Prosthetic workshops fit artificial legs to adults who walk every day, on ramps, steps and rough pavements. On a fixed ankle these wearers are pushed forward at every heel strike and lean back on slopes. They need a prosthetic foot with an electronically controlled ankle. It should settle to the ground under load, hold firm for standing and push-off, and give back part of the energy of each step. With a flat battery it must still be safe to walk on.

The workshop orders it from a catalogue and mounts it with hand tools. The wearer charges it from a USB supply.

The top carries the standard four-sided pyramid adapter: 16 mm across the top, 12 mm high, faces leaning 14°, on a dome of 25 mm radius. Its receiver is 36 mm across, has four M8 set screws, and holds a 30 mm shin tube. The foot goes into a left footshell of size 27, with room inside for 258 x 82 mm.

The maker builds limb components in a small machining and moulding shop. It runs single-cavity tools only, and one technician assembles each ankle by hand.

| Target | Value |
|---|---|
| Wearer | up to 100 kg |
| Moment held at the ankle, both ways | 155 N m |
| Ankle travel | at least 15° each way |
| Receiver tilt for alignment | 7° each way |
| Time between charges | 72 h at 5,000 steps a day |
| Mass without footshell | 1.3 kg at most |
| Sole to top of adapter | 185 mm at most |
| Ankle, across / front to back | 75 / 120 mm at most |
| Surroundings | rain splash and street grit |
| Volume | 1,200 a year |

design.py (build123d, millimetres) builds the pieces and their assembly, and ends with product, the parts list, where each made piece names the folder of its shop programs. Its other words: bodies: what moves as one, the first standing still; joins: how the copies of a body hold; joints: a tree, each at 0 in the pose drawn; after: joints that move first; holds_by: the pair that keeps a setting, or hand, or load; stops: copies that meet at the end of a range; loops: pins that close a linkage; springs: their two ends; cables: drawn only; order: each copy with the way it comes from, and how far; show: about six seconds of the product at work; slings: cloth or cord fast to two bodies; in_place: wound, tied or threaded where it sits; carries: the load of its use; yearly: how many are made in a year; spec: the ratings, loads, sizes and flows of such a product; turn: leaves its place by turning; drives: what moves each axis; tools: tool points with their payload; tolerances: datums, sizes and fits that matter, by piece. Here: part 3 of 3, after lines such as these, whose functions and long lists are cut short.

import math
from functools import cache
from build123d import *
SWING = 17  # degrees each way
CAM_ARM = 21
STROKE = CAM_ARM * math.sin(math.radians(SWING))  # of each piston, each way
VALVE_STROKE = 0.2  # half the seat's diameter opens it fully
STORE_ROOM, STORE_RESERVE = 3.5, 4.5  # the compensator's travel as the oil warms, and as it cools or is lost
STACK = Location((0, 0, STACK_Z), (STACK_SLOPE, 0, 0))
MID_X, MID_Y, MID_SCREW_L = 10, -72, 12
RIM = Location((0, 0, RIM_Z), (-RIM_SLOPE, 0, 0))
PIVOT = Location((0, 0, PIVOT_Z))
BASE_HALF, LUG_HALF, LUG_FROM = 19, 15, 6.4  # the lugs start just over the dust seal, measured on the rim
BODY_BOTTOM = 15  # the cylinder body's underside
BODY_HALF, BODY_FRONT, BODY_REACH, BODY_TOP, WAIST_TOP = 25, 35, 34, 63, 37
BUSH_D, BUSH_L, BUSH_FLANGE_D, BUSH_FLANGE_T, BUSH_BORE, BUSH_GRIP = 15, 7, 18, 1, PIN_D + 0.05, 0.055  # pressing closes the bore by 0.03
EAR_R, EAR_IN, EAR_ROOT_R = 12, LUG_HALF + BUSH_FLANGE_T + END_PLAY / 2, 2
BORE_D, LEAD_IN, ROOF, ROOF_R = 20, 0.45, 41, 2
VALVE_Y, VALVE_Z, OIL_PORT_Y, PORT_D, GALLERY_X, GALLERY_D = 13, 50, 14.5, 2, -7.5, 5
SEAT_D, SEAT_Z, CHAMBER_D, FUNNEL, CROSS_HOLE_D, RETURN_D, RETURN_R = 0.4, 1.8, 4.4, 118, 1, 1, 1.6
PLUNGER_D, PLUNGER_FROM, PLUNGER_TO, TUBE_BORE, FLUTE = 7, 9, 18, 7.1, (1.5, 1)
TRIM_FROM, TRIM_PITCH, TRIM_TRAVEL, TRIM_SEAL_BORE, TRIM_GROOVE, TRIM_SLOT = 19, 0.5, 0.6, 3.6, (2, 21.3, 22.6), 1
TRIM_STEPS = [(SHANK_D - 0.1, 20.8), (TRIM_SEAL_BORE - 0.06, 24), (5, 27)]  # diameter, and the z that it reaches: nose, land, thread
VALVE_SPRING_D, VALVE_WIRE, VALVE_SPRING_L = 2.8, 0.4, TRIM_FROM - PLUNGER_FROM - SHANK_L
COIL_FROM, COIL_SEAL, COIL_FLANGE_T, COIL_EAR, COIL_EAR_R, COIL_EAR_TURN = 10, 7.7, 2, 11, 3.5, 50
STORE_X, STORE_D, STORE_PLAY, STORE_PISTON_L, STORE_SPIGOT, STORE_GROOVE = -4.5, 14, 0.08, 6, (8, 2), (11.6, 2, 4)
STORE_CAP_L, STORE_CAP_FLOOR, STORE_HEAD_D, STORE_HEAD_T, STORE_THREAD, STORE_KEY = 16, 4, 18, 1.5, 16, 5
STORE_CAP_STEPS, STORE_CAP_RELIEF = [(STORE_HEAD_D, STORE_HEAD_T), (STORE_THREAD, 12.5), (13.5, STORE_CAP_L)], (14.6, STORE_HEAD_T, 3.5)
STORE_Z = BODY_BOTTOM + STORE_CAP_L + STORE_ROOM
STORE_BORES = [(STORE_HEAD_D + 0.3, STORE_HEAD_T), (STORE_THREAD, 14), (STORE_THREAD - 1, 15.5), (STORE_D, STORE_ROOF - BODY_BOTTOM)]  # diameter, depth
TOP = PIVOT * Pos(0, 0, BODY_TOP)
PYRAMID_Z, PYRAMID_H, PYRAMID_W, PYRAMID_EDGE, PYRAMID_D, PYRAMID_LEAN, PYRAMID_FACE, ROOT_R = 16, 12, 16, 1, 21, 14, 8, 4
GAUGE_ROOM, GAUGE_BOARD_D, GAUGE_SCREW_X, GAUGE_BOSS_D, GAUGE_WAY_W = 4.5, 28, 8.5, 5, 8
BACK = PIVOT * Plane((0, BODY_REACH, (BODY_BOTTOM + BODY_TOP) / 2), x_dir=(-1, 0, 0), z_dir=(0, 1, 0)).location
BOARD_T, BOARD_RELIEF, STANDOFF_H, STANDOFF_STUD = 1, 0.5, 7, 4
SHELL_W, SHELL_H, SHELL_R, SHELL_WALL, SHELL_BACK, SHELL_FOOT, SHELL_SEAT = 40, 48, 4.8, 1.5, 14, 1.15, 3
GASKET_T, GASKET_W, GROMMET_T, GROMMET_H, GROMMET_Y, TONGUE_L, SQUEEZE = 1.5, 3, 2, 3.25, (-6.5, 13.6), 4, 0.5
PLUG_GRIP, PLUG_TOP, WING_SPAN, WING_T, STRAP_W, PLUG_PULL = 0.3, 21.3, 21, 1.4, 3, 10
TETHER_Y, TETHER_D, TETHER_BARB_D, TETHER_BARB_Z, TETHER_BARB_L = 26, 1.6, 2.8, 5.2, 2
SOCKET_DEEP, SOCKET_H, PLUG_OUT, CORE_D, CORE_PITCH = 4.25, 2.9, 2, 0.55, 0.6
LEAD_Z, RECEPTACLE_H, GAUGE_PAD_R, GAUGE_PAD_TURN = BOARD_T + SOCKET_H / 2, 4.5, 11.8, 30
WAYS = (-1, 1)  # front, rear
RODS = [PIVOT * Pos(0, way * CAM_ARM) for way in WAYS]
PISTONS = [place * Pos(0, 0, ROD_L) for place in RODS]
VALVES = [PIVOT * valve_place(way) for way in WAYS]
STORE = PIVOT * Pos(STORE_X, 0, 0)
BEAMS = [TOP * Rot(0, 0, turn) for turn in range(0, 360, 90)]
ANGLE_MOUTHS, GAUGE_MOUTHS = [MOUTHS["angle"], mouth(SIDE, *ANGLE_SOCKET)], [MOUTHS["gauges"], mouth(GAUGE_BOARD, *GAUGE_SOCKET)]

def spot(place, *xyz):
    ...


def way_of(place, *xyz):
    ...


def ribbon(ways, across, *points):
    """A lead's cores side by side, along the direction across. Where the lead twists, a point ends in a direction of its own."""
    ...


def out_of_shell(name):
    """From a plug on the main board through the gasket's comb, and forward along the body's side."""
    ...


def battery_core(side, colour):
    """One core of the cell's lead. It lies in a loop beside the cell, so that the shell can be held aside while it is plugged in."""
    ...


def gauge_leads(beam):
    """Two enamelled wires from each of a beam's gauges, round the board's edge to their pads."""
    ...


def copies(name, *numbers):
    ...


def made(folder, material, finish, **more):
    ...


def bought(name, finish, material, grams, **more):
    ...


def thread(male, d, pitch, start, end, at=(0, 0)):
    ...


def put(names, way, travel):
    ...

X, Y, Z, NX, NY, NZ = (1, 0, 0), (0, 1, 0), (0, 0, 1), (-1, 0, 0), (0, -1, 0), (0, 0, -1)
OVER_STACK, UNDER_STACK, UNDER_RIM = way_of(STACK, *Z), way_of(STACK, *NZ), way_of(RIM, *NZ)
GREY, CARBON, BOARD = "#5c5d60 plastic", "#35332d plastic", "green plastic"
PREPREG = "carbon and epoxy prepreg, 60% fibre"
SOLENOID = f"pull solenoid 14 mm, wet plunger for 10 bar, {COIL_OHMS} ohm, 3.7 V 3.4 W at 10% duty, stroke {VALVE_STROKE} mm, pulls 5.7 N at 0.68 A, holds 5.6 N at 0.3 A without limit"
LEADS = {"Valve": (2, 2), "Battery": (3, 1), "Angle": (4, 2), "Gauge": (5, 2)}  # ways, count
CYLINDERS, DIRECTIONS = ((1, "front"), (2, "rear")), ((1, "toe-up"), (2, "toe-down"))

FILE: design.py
product = {
    "name": "Microprocessor-controlled hydraulic ankle on a carbon foot",
    "yearly": 1200,
    "pieces": {
        "Base spring": made("base_spring", "TPE", GREY),  # polyester elastomer of 63 Shore D and 300 MPa modulus
        "Forefoot spring": made("forefoot_spring", "bakelite", CARBON, true_material=PREPREG),
        "Attachment spring": made("attachment_spring", "phenolic laminate", CARBON, true_material=PREPREG),
        "Heel spring": made("heel_spring", "bakelite", CARBON, true_material=PREPREG),
        "Sleeve nut": made("sleeve_nut", "stainless steel 303", "stainless steel"),
        "Washer plate": made("washer_plate", "stainless steel 304", "stainless steel"),
        "Ankle base": made("ankle_base", "titanium grade 2", "titanium", true_material="titanium grade 5"),  # it works at 130 MPa, or 180 where the valves relieve, and the cam pins' light fit adds 100 round their bores; it yields at over 800
        "Cam pin": made("cam_pin", "stainless steel 420", "stainless steel"),
        "Pivot pin": made("pivot_pin", "stainless steel 420", "stainless steel"),
        "Bush": made("bush", "phosphor bronze", "bronze"),
        "Rim": made("rim", "PC-ABS", GREY),
        "Dust seal": made("dust_seal", "rubber CR", "black rubber"),
        "Cylinder body": made("cylinder_body", "aluminium 7075-T6", "anodised aluminium", threads=[thread(False, STORE_THREAD, 1, BODY_BOTTOM + STORE_HEAD_T, BODY_BOTTOM + STORE_BORES[1][1], (STORE_X, 0))]),
        "Piston": made("piston", "stainless steel 420", "stainless steel"),
        "Push rod": made("push_rod", "phosphor bronze", "bronze"),
        "Valve sleeve": made("valve_sleeve", "stainless steel 420", "stainless steel"),
        "Valve pin": made("valve_pin", "stainless steel 420", "stainless steel"),
        "Valve spring": made("valve_spring", "spring steel", "steel"),
        "Trim screw": made("trim_screw", "stainless steel 303", "stainless steel", threads=[thread(True, TRIM_STEPS[2][0], TRIM_PITCH, TRIM_STEPS[1][1], TRIM_STEPS[2][1])]),
        "Compensator piston": made("compensator_piston", "brass C360", "brass"),
        "Compensator spring": made("compensator_spring", "stainless steel 304", "stainless steel"),
        "Compensator cap": made("compensator_cap", "stainless steel 303", "stainless steel", threads=[thread(True, STORE_THREAD, 1, STORE_CAP_RELIEF[2], STORE_CAP_STEPS[1][1])]),
        "Pyramid": made("pyramid", "stainless steel 420", "stainless steel"),
        "Main board": made("main_board", "FR4", BOARD),
        "Button board": made("button_board", "FR4", BOARD),
        "Gauge board": made("gauge_board", "FR4", BOARD),
        "Angle board": made("angle_board", "FR4", BOARD),
        "Electronics shell": made("electronics_shell", "PC-ABS V0", "black plastic"),
        "Gasket": made("gasket", "silicone", "black rubber"),
        "Keypad": made("keypad", "silicone", "clear"),
        "Battery pad": made("battery_pad", "foam", "black foam"),
        "Battery foil": made("battery_foil", "PET", "black plastic"),
        "Port plug": made("port_plug", "silicone", GREY),
        "Cover": made("cover", "silicone", GREY),
        "Cap": made("cap", "silicone", GREY),
        "Midfoot screw": bought("flanged button head screw ISO 7380-2, M8 x 12", "stainless steel", "stainless steel 304", 9, threads=[thread(True, 8, 1.25, 0, -MID_SCREW_L)]),
        "Main bolt": {"bought": "ISO4017 M8x25", "finish": "stainless steel"},
        "Locating pin": {"bought": "ISO2338 5x24", "finish": "stainless steel"},
        "Set screw": {"bought": "ISO4026 M5x8", "finish": "stainless steel"},
        "Rim screw": {"bought": "ISO7380 M3x10", "finish": "stainless steel"},
        "Fill screw": {"bought": "ISO7380 M6x6", "finish": "stainless steel"},
        "Bleed screw": {"bought": "ISO4026 M4x6", "finish": "stainless steel"},
        "Bleed ball": {"bought": "BALL 3", "finish": "stainless steel"},
        "Solenoid screw": {"bought": "ISO7380 M3x8", "finish": "stainless steel"},
        "Pyramid screw": {"bought": "ISO4762 M5x12", "finish": "stainless steel"},
        "Pyramid dowel": {"bought": "ISO2338 3x8", "finish": "stainless steel"},
        "Board screw": {"bought": "ISO7045 M2x4", "finish": "stainless steel"},
        "Shell screw": {"bought": "ISO4762 M2x8", "finish": "stainless steel"},
        "Magnet": {"bought": "MAGNET 6x2.5"},  # magnetised across its diameter
        "Piston seal": bought("polyurethane piston seal with NBR energiser, ISO 7425-1, 20 x 15 x 2.2, 400 bar", "red plastic", "TPU", 0.4),
        # the sleeves' O-rings are 90 Shore A, and bear 400 bar with their backup rings
        "Nose seal": {"bought": "ORING 6x1", "material": "rubber NBR"},
        "Sleeve seal": {"bought": "ORING 6.5x1", "material": "rubber NBR"},

        "Solenoid seal": {"bought": "ORING 10x1", "material": "rubber NBR"},
        "Trim seal": {"bought": "ORING 2x1", "material": "rubber NBR"},
        "Compensator seal": {"bought": "ORING 11x1.5", "material": "rubber NBR"},
        "Nose backup ring": bought("split PTFE backup ring 8 x 6.4 x 1", "white plastic", "PTFE", 0.04, flexible=True),
        "Backup ring": bought("split PTFE backup ring 8.5 x 6.9 x 1", "white plastic", "PTFE", 0.04, flexible=True),
        "Guide ring": bought("split guide ring of filled acetal, ISO 10766, 20 x 16.9 x 2.5, 40 MPa", "black plastic", "acetal (POM)", 0.3, flexible=True),
        "Ball ring": bought("wire snap ring DIN 7993 B 12", "steel", "spring steel", 0.2, flexible=True),
        "Cam ring": bought("stainless wire snap ring DIN 7993 A 12", "stainless steel", "stainless spring steel 301", 0.2, flexible=True),
        "Valve shim": bought("precision shim ring 7.2 x 10 x 0.3, graded from 0.1 to 0.5 in steps of 0.01", "stainless steel", "stainless spring steel 301", 0.1),
        "Fill seal": bought("bonded seal M6, 6.2 x 10 x 1, NBR lip", "stainless steel", "stainless steel 316", 0.3),
        "Check valve": bought("check valve insert 4 x 6, 400 bar, opens at 0.1 bar", "stainless steel", "stainless steel 303", 0.5),
        "Solenoid": bought(SOLENOID, "nickel", "stainless steel 430", 16, threads=[thread(False, TRIM_STEPS[2][0], TRIM_PITCH, BODY_HALF + COIL_FLANGE_T, TRIM_STEPS[1][1] - TRIM_TRAVEL)]),
        "Solenoid plunger": bought(SOLENOID, "steel", "stainless steel 430", 2),
        "Strain gauge": bought("foil strain gauge 350 ohm, 2 x 4", "copper", "PET", 0.01),
        "Standoff": bought("hexagon standoff M2 x 7, male and female", "brass", "brass C360", 0.6, threads=[thread(True, 2, 0.4, 0, -STANDOFF_STUD), thread(False, 2, 0.4, STANDOFF_H, STANDOFF_H - 4.5)]),
        "Board receptacle": bought("board-to-board receptacle 2 x 3, 1.27 mm", "black plastic", "PBT-GF30", 0.1),
        "Beeper": bought("magnetic beeper 4 x 4 x 2, surface mount, 17 ohm, 3.7 V, 4 kHz", "black plastic", "PPS-GF40", 0.1),
        "Board header": bought("board-to-board header 2 x 3, 1.27 mm", "black plastic", "PBT-GF30", 0.1),
        **{f"{name} socket": bought(f"JST SH socket, {ways} ways, 1 A", "white plastic", "PA6", 0.1) for name, (ways, _) in LEADS.items()},
        **{f"{name} plug": bought(f"JST SH plug, {ways} ways, 1 A", "white plastic", "PA6", 0.1) for name, (ways, _) in LEADS.items()},
        "Battery": bought("lithium polymer battery 702225, 3.7 V 330 mAh, with protection circuit and thermistor", "aluminium", "aluminium 1050-H14", 7),
    },
    "bodies": {
        "foot": ["Base spring-1"],
        "shin": ["Cylinder body-1", *copies("Check valve", 1, 2, 3), "Compensator spring-1", "Compensator cap-1",
                 *(f"{part}-{n}" for n in (1, 2) for part in ("Bush", "Valve sleeve", "Nose seal", "Sleeve seal", "Nose backup ring", "Backup ring", "Valve spring", "Solenoid", "Solenoid seal",
                                                              "Solenoid screw", "Valve shim", "Trim screw", "Trim seal", "Fill seal", "Fill screw", "Bleed ball", "Bleed screw")),
                 "Pyramid-1", "Pyramid dowel-1", *copies("Pyramid screw", 1, 2, 3, 4), *copies("Strain gauge", *range(1, 9)),
                 "Gauge board-1", "Angle board-1", "Main board-1", "Button board-1", *copies("Board screw", *range(1, 9)), *copies("Standoff", 1, 2), "Board receptacle-1", "Board header-1", "Beeper-1",
                 *(f"{name} {part}-{n + 1}" for name, (_, count) in LEADS.items() for part in ("socket", "plug") for n in range(count)),
                 "Gasket-1", "Electronics shell-1", *copies("Shell screw", 1, 2, 3, 4), "Keypad-1", "Battery pad-1", "Battery-1", "Battery foil-1", "Cover-1", "Cap-1"],
        **{f"{name} rod": [f"Push rod-{n}"] for n, name in CYLINDERS},
        **{f"{name} piston": [f"Piston-{n}", f"Piston seal-{n}", f"Ball ring-{n}", *copies("Guide ring", 2 * n - 1, 2 * n)] for n, name in CYLINDERS},
        **{f"{name} valve": [f"Valve pin-{n}", f"Solenoid plunger-{n}"] for n, name in DIRECTIONS},
        "compensator": ["Compensator piston-1", "Compensator seal-1"],
        "port plug": ["Port plug-1"],
    },
    # Not listed: 7.5 ml of oil, the grease in rods and bushes, the varnish on gauges and boards, the sealant under the pyramid's flange, and the threadlocker from M3 up
    "joins": [
        ["Base spring-1", "Heel spring-1", "snap"],  # the heel's lip catches, and keeps the forefoot spring's tips in their pockets
        ["Locating pin-1", "Ankle base-1", "press"], ["Magnet-1", "Pivot pin-1", "glue"], ["Pyramid dowel-1", "Cylinder body-1", "press"], ["Dust seal-1", "Rim-1", "glue"],
        *([f"{part}-{n}", into.format(n), how] for n in (1, 2) for part, into, how in (
            ("Sleeve nut", "Attachment spring-1", "press"), ("Cam pin", "Ankle base-1", "press"), ("Bush", "Cylinder body-1", "press"), ("Check valve", "Cylinder body-1", "press"),
            ("Cam ring", "Cam pin-{}", "snap"), ("Ball ring", "Piston-{}", "snap"), ("Valve sleeve", "Solenoid-{}", "press"), ("Valve pin", "Solenoid plunger-{}", "press"))),
        ["Check valve-3", "Cylinder body-1", "press"], *([f"Guide ring-{k + 1}", f"Piston-{k // 2 + 1}", "snap"] for k in range(4)),
        *([gauge, "Pyramid-1", "glue"] for gauge in copies("Strain gauge", *range(1, 9))),
        *([part, "Main board-1", "solder"] for part in ("Valve socket-1", "Valve socket-2", "Battery socket-1", "Angle socket-1", "Gauge socket-1", "Board receptacle-1", "Beeper-1")),
        ["Angle socket-2", "Angle board-1", "solder"], ["Gauge socket-2", "Gauge board-1", "solder"], ["Board header-1", "Button board-1", "solder"],
        *([f"{name} plug-{n + 1}", f"{name} socket-{n + 1}", "press"] for name, (_, count) in LEADS.items() for n in range(count)),  # plugged in, and held by friction catches
        ["Battery pad-1", "Electronics shell-1", "glue"], ["Battery-1", "Battery pad-1", "glue"], ["Battery foil-1", "Battery-1", "glue"],  # self-adhesive; the cell peels off its pad
        ["Cover-1", "Cylinder body-1", "clamp"], ["Cap-1", "Cover-1", "snap"],  # the cover's three ribs squeeze the body
    ],
    "joints": [
        # positive is toe-up; the wearer's weight turns the ankle only while a valve is open, and the oil behind the shut valves holds it
        {"name": "ankle", "type": "hinge", "on": "foot", "moves": "shin", "at": spot(PIVOT, 0, 0, 0), "axis": X, "range": [-SWING, SWING], "holds_by": "load"},
        *({"name": f"{name} rod", "type": "hinge", "on": "foot", "moves": f"{name} rod", "at": spot(RODS[n - 1], 0, 0, 0), "axis": X} for n, name in CYLINDERS),
        *({"name": f"{name} piston", "type": "slide", "on": "shin", "moves": f"{name} piston", "at": spot(PISTONS[n - 1], 0, 0, 0), "axis": Z, "range": [-STROKE - 0.1, STROKE]} for n, name in CYLINDERS),
        *({"name": f"{name} valve", "type": "slide", "on": "shin", "moves": f"{name} valve", "at": spot(VALVES[n - 1], 0, 0, PLUNGER_FROM), "axis": X, "range": [0, VALVE_STROKE]} for n, name in DIRECTIONS),
        {"name": "compensator", "type": "slide", "on": "shin", "moves": "compensator", "at": spot(STORE, 0, 0, STORE_Z), "axis": Z, "range": [-STORE_ROOM, STORE_RESERVE], "holds_by": "load"},
        # pulled out for charging, and swung aside on its tether
        {"name": "port plug", "type": "turn-slide", "on": "shin", "moves": "port plug", "at": spot(BACK, 0, TETHER_Y, PLUG_TOP), "axis": Y, "range": {"slide": [0, PLUG_PULL], "turn": [0, 180]},
         "after": {"port plug.slide": PLUG_PULL}, "holds_by": ["Port plug-1", "Electronics shell-1"]},
    ],
    "stops": [
        *({"joint": "ankle", "at": at, "between": ["Ankle base-1", "Cylinder body-1"]} for at in (-SWING, SWING)),
        *({"joint": f"{name} valve", "at": 0, "between": [f"Valve pin-{n}", f"Valve sleeve-{n}"]} for n, name in DIRECTIONS),
        *({"joint": f"{name} valve", "at": VALVE_STROKE, "between": [f"Solenoid plunger-{n}", f"Solenoid-{n}"]} for n, name in DIRECTIONS),
        {"joint": "compensator", "at": -STORE_ROOM, "between": ["Compensator piston-1", "Compensator cap-1"]},
        {"joint": "compensator", "at": STORE_RESERVE, "between": ["Compensator piston-1", "Cylinder body-1"]},
        {"joint": "port plug.slide", "at": 0, "between": ["Port plug-1", "Electronics shell-1"]}, {"joint": "port plug.slide", "at": PLUG_PULL, "between": ["Port plug-1", "Cover-1"]},
    ],
    "loops": [{"between": [f"{name} rod", f"{name} piston"], "type": "ball", "at": spot(PISTONS[n - 1], 0, 0, 0), "axis": X} for n, name in CYLINDERS],
    "springs": [
        *({"copy": f"Valve spring-{n}", "from": ["shin", spot(VALVES[n - 1], 0, 0, TRIM_FROM)], "to": [f"{name} valve", spot(VALVES[n - 1], 0, 0, TRIM_FROM - VALVE_SPRING_L)]} for n, name in DIRECTIONS),
        {"copy": "Compensator spring-1", "from": ["shin", spot(STORE, 0, 0, BODY_BOTTOM + STORE_CAP_FLOOR)], "to": ["compensator", spot(STORE, 0, 0, STORE_Z)]},
    ],
    "slings": [["Cover-1", "foot", "shin"]],  # an elastic bellows, caught under the rim's barb: its folds open and close, and it never stops the ankle
    "drives": [{"joint": f"{name} valve", "by": [f"Solenoid-{n}", f"Solenoid plunger-{n}"], "rated": 5.6, "peak": 8, "speed": 60} for n, name in DIRECTIONS],
    "tools": [{"on": "Pyramid-1", "at": spot(TOP, 0, 0, PYRAMID_Z), "payload_kg": 100}],
    # Rails: USB 5 V, 0.2 A, from the button board through its damping resistor and the board-to-board pair to the charger on the main board.
    #   Battery 3.7 V, 0.9 A peak, by the battery lead (plus, thermistor, minus) and a 1.5 A fuse to the coils, the beeper and the regulator. Regulator 3.3 V, 50 mA peak, to all logic and sensors.
    #   In a step each valve is open for 0.1 s, which at 10 N m passes twice the 2 degrees that the ankle gives. A day of 5,000 steps takes 52 mAh for the valves and 40 for the rest,
    #   so the 300 mAh that the cell holds above 3.3 V last 78 hours. Under 3.3 V the controller beeps, and on the next step shuts both valves as the ankle passes its standing angle, until the cell is charged.
    # Toe-up and toe-down solenoid: a MOSFET each, one at a time, by two two-core leads: 0.68 to 0.92 A for 8 ms to open, then 0.3 A to hold, chopped to suit the cell's voltage (0.125 A from the cell).
    # Angle sensor: I2C, by the four-core lead. Eight gauges: a full bridge for each bending plane into the ADS1220, which answers by the five-core lead.
    # Accelerometer, and a beeper that warns of a low cell or a fault: on the main board. Buttons and lamp: by the board-to-board pair.
    # No stop button: without current the springs shut both valves, which leaves a locked ankle on a plain spring foot.
    "cables": [
        *ribbon(2, Z, *out_of_shell("toe-down valve"), (PIVOT, (25.5, 24, VALVE_Z), (0.2, -1, 0)), (PIVOT, (26, VALVE_Y + 7, VALVE_Z), NY)),
        *ribbon(2, Z, *out_of_shell("toe-up valve"), (PIVOT, (25.7, 21, 40), (0.1, -1, -0.3)), (PIVOT, (26, 6, 37.8), NY), (PIVOT, (26, -7, 37.8), NY), (PIVOT, (26, -VALVE_Y - 1, VALVE_Z - 7), (0, -0.6, 1))),
        # The angle lead is wired pin 1 to pin 1 (red 3.3 V, black ground, white SDA, blue SCL). Pin 1 is uppermost on the main board and lowest on the angle board, so it takes half a twist.
        *ribbon(4, NZ, *out_of_shell("angle"), (PIVOT, (25.9, 21, 31), (0.2, -1, -0.7), (0, 0.6, -1)), (PIVOT, (27.1, 14, 25), (0.1, -1, -0.9), X),
                (ANGLE_MOUTHS[1], (PLUG_OUT, 0, SOCKET_H / 2), NX, Z)),
        *ribbon(5, X, (GAUGE_MOUTHS[1], (PLUG_OUT, 0, SOCKET_H / 2), X), (TOP, (0, 20, -3), (0, 1, -0.15)),
                *((BACK, (0, SHELL_H / 2 - GAUGE_ROOM + CORE_PITCH / 2, z), Z) for z in (-TONGUE_L - 0.5, -0.2)), (BACK, (0, 17.2, LEAD_Z), NY),
                (GAUGE_MOUTHS[0], (PLUG_OUT, 0, SOCKET_H / 2), NX)),
        *(battery_core(side, colour) for side, colour in zip((-1, 0, 1), ("red", "white", "black"))),
        *(wire for beam in BEAMS for wire in gauge_leads(beam)),
    ],
    "order": [
        {"put": ["Cylinder body-1"]},
        {"put": ["Bush-1"], "path": [[-12, 0, 0], [0, 0, -25]]}, {"put": ["Bush-2"], "path": [[12, 0, 0], [0, 0, -25]]}, put(copies("Check valve", 1, 2), NZ, 65), put("Check valve-3", NX, 18),
        *(step for n in (1, 2) for step in (  # each valve is measured for its shim, built, and trimmed to relieve at 325 bar on the bench, and then pushed in as one cartridge
            {"group": f"valve {n}", "steps": [
                {"put": [f"Solenoid-{n}", f"Solenoid plunger-{n}"]}, put(f"Valve spring-{n}", NX, 15), put(f"Valve pin-{n}", NX, 10), put(f"Valve shim-{n}", NX, 6), put(f"Valve sleeve-{n}", NX, 10),
                {"group": f"trim {n}", "steps": [{"put": [f"Trim screw-{n}"]}, put(f"Trim seal-{n}", NX, 5)]}, put(f"@trim {n}", X, 10), put(f"Solenoid seal-{n}", NX, 16),
                put(f"Backup ring-{n}", NX, 12), put(f"Sleeve seal-{n}", NX, 10), put(f"Nose seal-{n}", NX, 6), put(f"Nose backup ring-{n}", NX, 4)]},
            put(f"@valve {n}", X, 35), put(f"Solenoid screw-{n}", X, 12))),
        {"group": "compensator", "steps": [{"put": ["Compensator piston-1"]}, put("Compensator seal-1", Z, 8)]},
        put("@compensator", NZ, 60), put("Compensator spring-1", NZ, 55), put("Compensator cap-1", NZ, 50),
        *(step for n in (1, 2) for step in (
            {"group": f"piston {n}", "steps": [{"put": [f"Piston-{n}"]}, put(f"Piston seal-{n}", Z, 10), put(f"Guide ring-{2 * n - 1}", NZ, 6), put(f"Guide ring-{2 * n}", Z, 6),
                                               put(f"Push rod-{n}", NZ, 14), {"put": [f"Ball ring-{n}"], "in_place": "opened"}]},  # the ring hangs on the rod's neck, and is squeezed in after the ball
            put(f"@piston {n}", NZ, 50))),
        {"group": "base", "steps": [{"put": ["Ankle base-1"]}, put("Locating pin-1", UNDER_STACK, 15)]},
        put("@base", NZ, 30),
        {"group": "pivot", "steps": [{"put": ["Pivot pin-1"]}, put("Magnet-1", X, 8)]},
        put("@pivot", NX, 52), put("Set screw-1", UNDER_STACK, 28), put(copies("Cam pin", 1, 2), X, 45), put(copies("Cam ring", 1, 2), NX, 6),
        # The front port and both bleed ports are put under vacuum. The oil goes in at the side, and through the check valves into the cylinders; the ankle is stroked until it comes out free of air.
        # Those three ports are shut, the compensator is pumped to its charge, and the check valve holds it while the side port is shut.
        put(copies("Bleed ball", 1, 2), Z, 14), put(copies("Bleed screw", 1, 2), Z, 12), put("Fill seal-1", NY, 10), put("Fill screw-1", NY, 14), put("Fill seal-2", NX, 10), put("Fill screw-2", NX, 14),
        {"group": "transducer", "steps": [  # wired, varnished and calibrated on the bench; it leaves by one plug
            {"put": ["Pyramid-1"]}, put(copies("Strain gauge", *range(1, 9)), NZ, 8),
            {"group": "gauge board", "steps": [{"put": ["Gauge board-1"]}, put("Gauge socket-2", NZ, 8), put("Gauge plug-2", Y, 10)]},
            put("@gauge board", NZ, 10), put(copies("Board screw", 1, 2), NZ, 10)]},
        put("Pyramid dowel-1", Z, 10), put("@transducer", Z, 12), put(copies("Pyramid screw", 1, 2, 3, 4), Z, 40),
        {"group": "angle board", "steps": [{"put": ["Angle board-1"]}, put("Angle socket-2", X, 8)]},
        put("@angle board", X, 10), put(copies("Board screw", 3, 4), X, 10), put("Angle plug-2", Y, 35),
        {"group": "main board", "steps": [{"put": ["Main board-1"]}, put([*copies("Valve socket", 1, 2), "Battery socket-1", "Angle socket-1", "Gauge socket-1", "Board receptacle-1", "Beeper-1"], Y, 8)]},
        put("@main board", Y, 10), put([*copies("Board screw", 5, 6), *copies("Standoff", 1, 2)], Y, 12),
        put("Gauge plug-1", Z, 16), put("Gasket-1", Y, 16), {"put": ["Valve plug-1", "Valve plug-2", "Angle plug-1"], "path": [[3.2, 0, 0], [0, 10, 0]]},
        {"group": "button board", "steps": [{"put": ["Button board-1"]}, put("Board header-1", NY, 8)]},
        put("@button board", Y, 10), put(copies("Board screw", 7, 8), Y, 10),
        {"put": ["Battery plug-1"], "path": [[-3.2, 0, 0], [0, 10, 0]]},  # it hangs on the cell's lead, and the finished shell is held beside it
        {"group": "shell", "steps": [{"put": ["Electronics shell-1"]}, put("Keypad-1", NY, 24), put("Battery pad-1", NY, 16), put("Battery-1", NY, 16), put("Battery foil-1", NY, 8)]},
        put("@shell", Y, 16), put(copies("Shell screw", 1, 2, 3, 4), Y, 24),
        {"group": "rim", "steps": [{"put": ["Rim-1"]}, put("Dust seal-1", way_of(RIM, *Z), 10)]},
        put("@rim", UNDER_RIM, 45), put(copies("Rim screw", 1, 2), UNDER_RIM, 25),
        put("Forefoot spring-1", UNDER_STACK, 25),
        {"group": "short leaf", "steps": [{"put": ["Attachment spring-1"]}, put(copies("Sleeve nut", 1, 2), OVER_STACK, 12)]},
        put("@short leaf", UNDER_STACK, 15), put("Washer plate-1", UNDER_STACK, 5), put(copies("Main bolt", 1, 2), UNDER_STACK, 28),
        put("Heel spring-1", UNDER_STACK, 12), put(copies("Midfoot screw", 1, 2), UNDER_STACK, 18),  # tightened to 14 N m
        put("Base spring-1", way_of(STACK, *NY), 45),
        put("Cover-1", Z, 110), put("Port plug-1", Y, 20), put("Cap-1", Z, 12),
    ],
    "show": [
        {"move": {"toe-down valve": VALVE_STROKE}, "seconds": 0.2}, {"move": {"ankle": -SWING}, "seconds": 1.2},
        {"move": {"toe-down valve": 0, "toe-up valve": VALVE_STROKE}, "seconds": 0.2}, {"move": {"ankle": SWING}, "seconds": 2.4},
        {"move": {"toe-up valve": 0}, "seconds": 0.7},
        {"move": {"toe-down valve": VALVE_STROKE}, "seconds": 0.2}, {"move": {"ankle": 0}, "seconds": 1},
        {"move": {"toe-down valve": 0}, "light": True, "seconds": 0.4},
    ],
    # the faces that set the ankle's end play
    "tolerances": {
        "Ankle base": {"features": [{"at": [side * LUG_HALF, CAM_ARM / 2, 0], "place": 0.025} for side in (1, -1)]},
        "Cylinder body": {"features": [{"at": [side * EAR_IN, 0, -(BUSH_D + BUSH_FLANGE_D) / 4], "place": 0.025} for side in (1, -1)]},
        "Bush": {"features": [{"at": [(BUSH_D + BUSH_FLANGE_D) / 4, 0, -BUSH_FLANGE_T], "place": 0.03}]},
    },
    "carries": [{"on": ["Pyramid-1"], "newtons": 1000}],
    "spec": {"grams": 1420, "volts": 3.7, "run_hours": 72, "loads": [{"joint": "ankle", "newton_metres": 155}, {"in": "Cylinder body-1", "bar": 325}],  # the pressure at which the valves relieve
             # each cylinder empties through its valve into the gallery; the pressure is that of 155 N m at the ankle
             "flows": [{"of": "oil", "bar": 235, "in": spot(PIVOT, 0, way * OIL_PORT_Y, ROOF + 1), "out": spot(PIVOT, GALLERY_X, 0, VALVE_Z), "open": {f"{name} valve": VALVE_STROKE},
                        "shut": {f"{name} valve": 0}, "bore": SEAT_D} for way, (_, name) in zip(WAYS, DIRECTIONS)]},
}
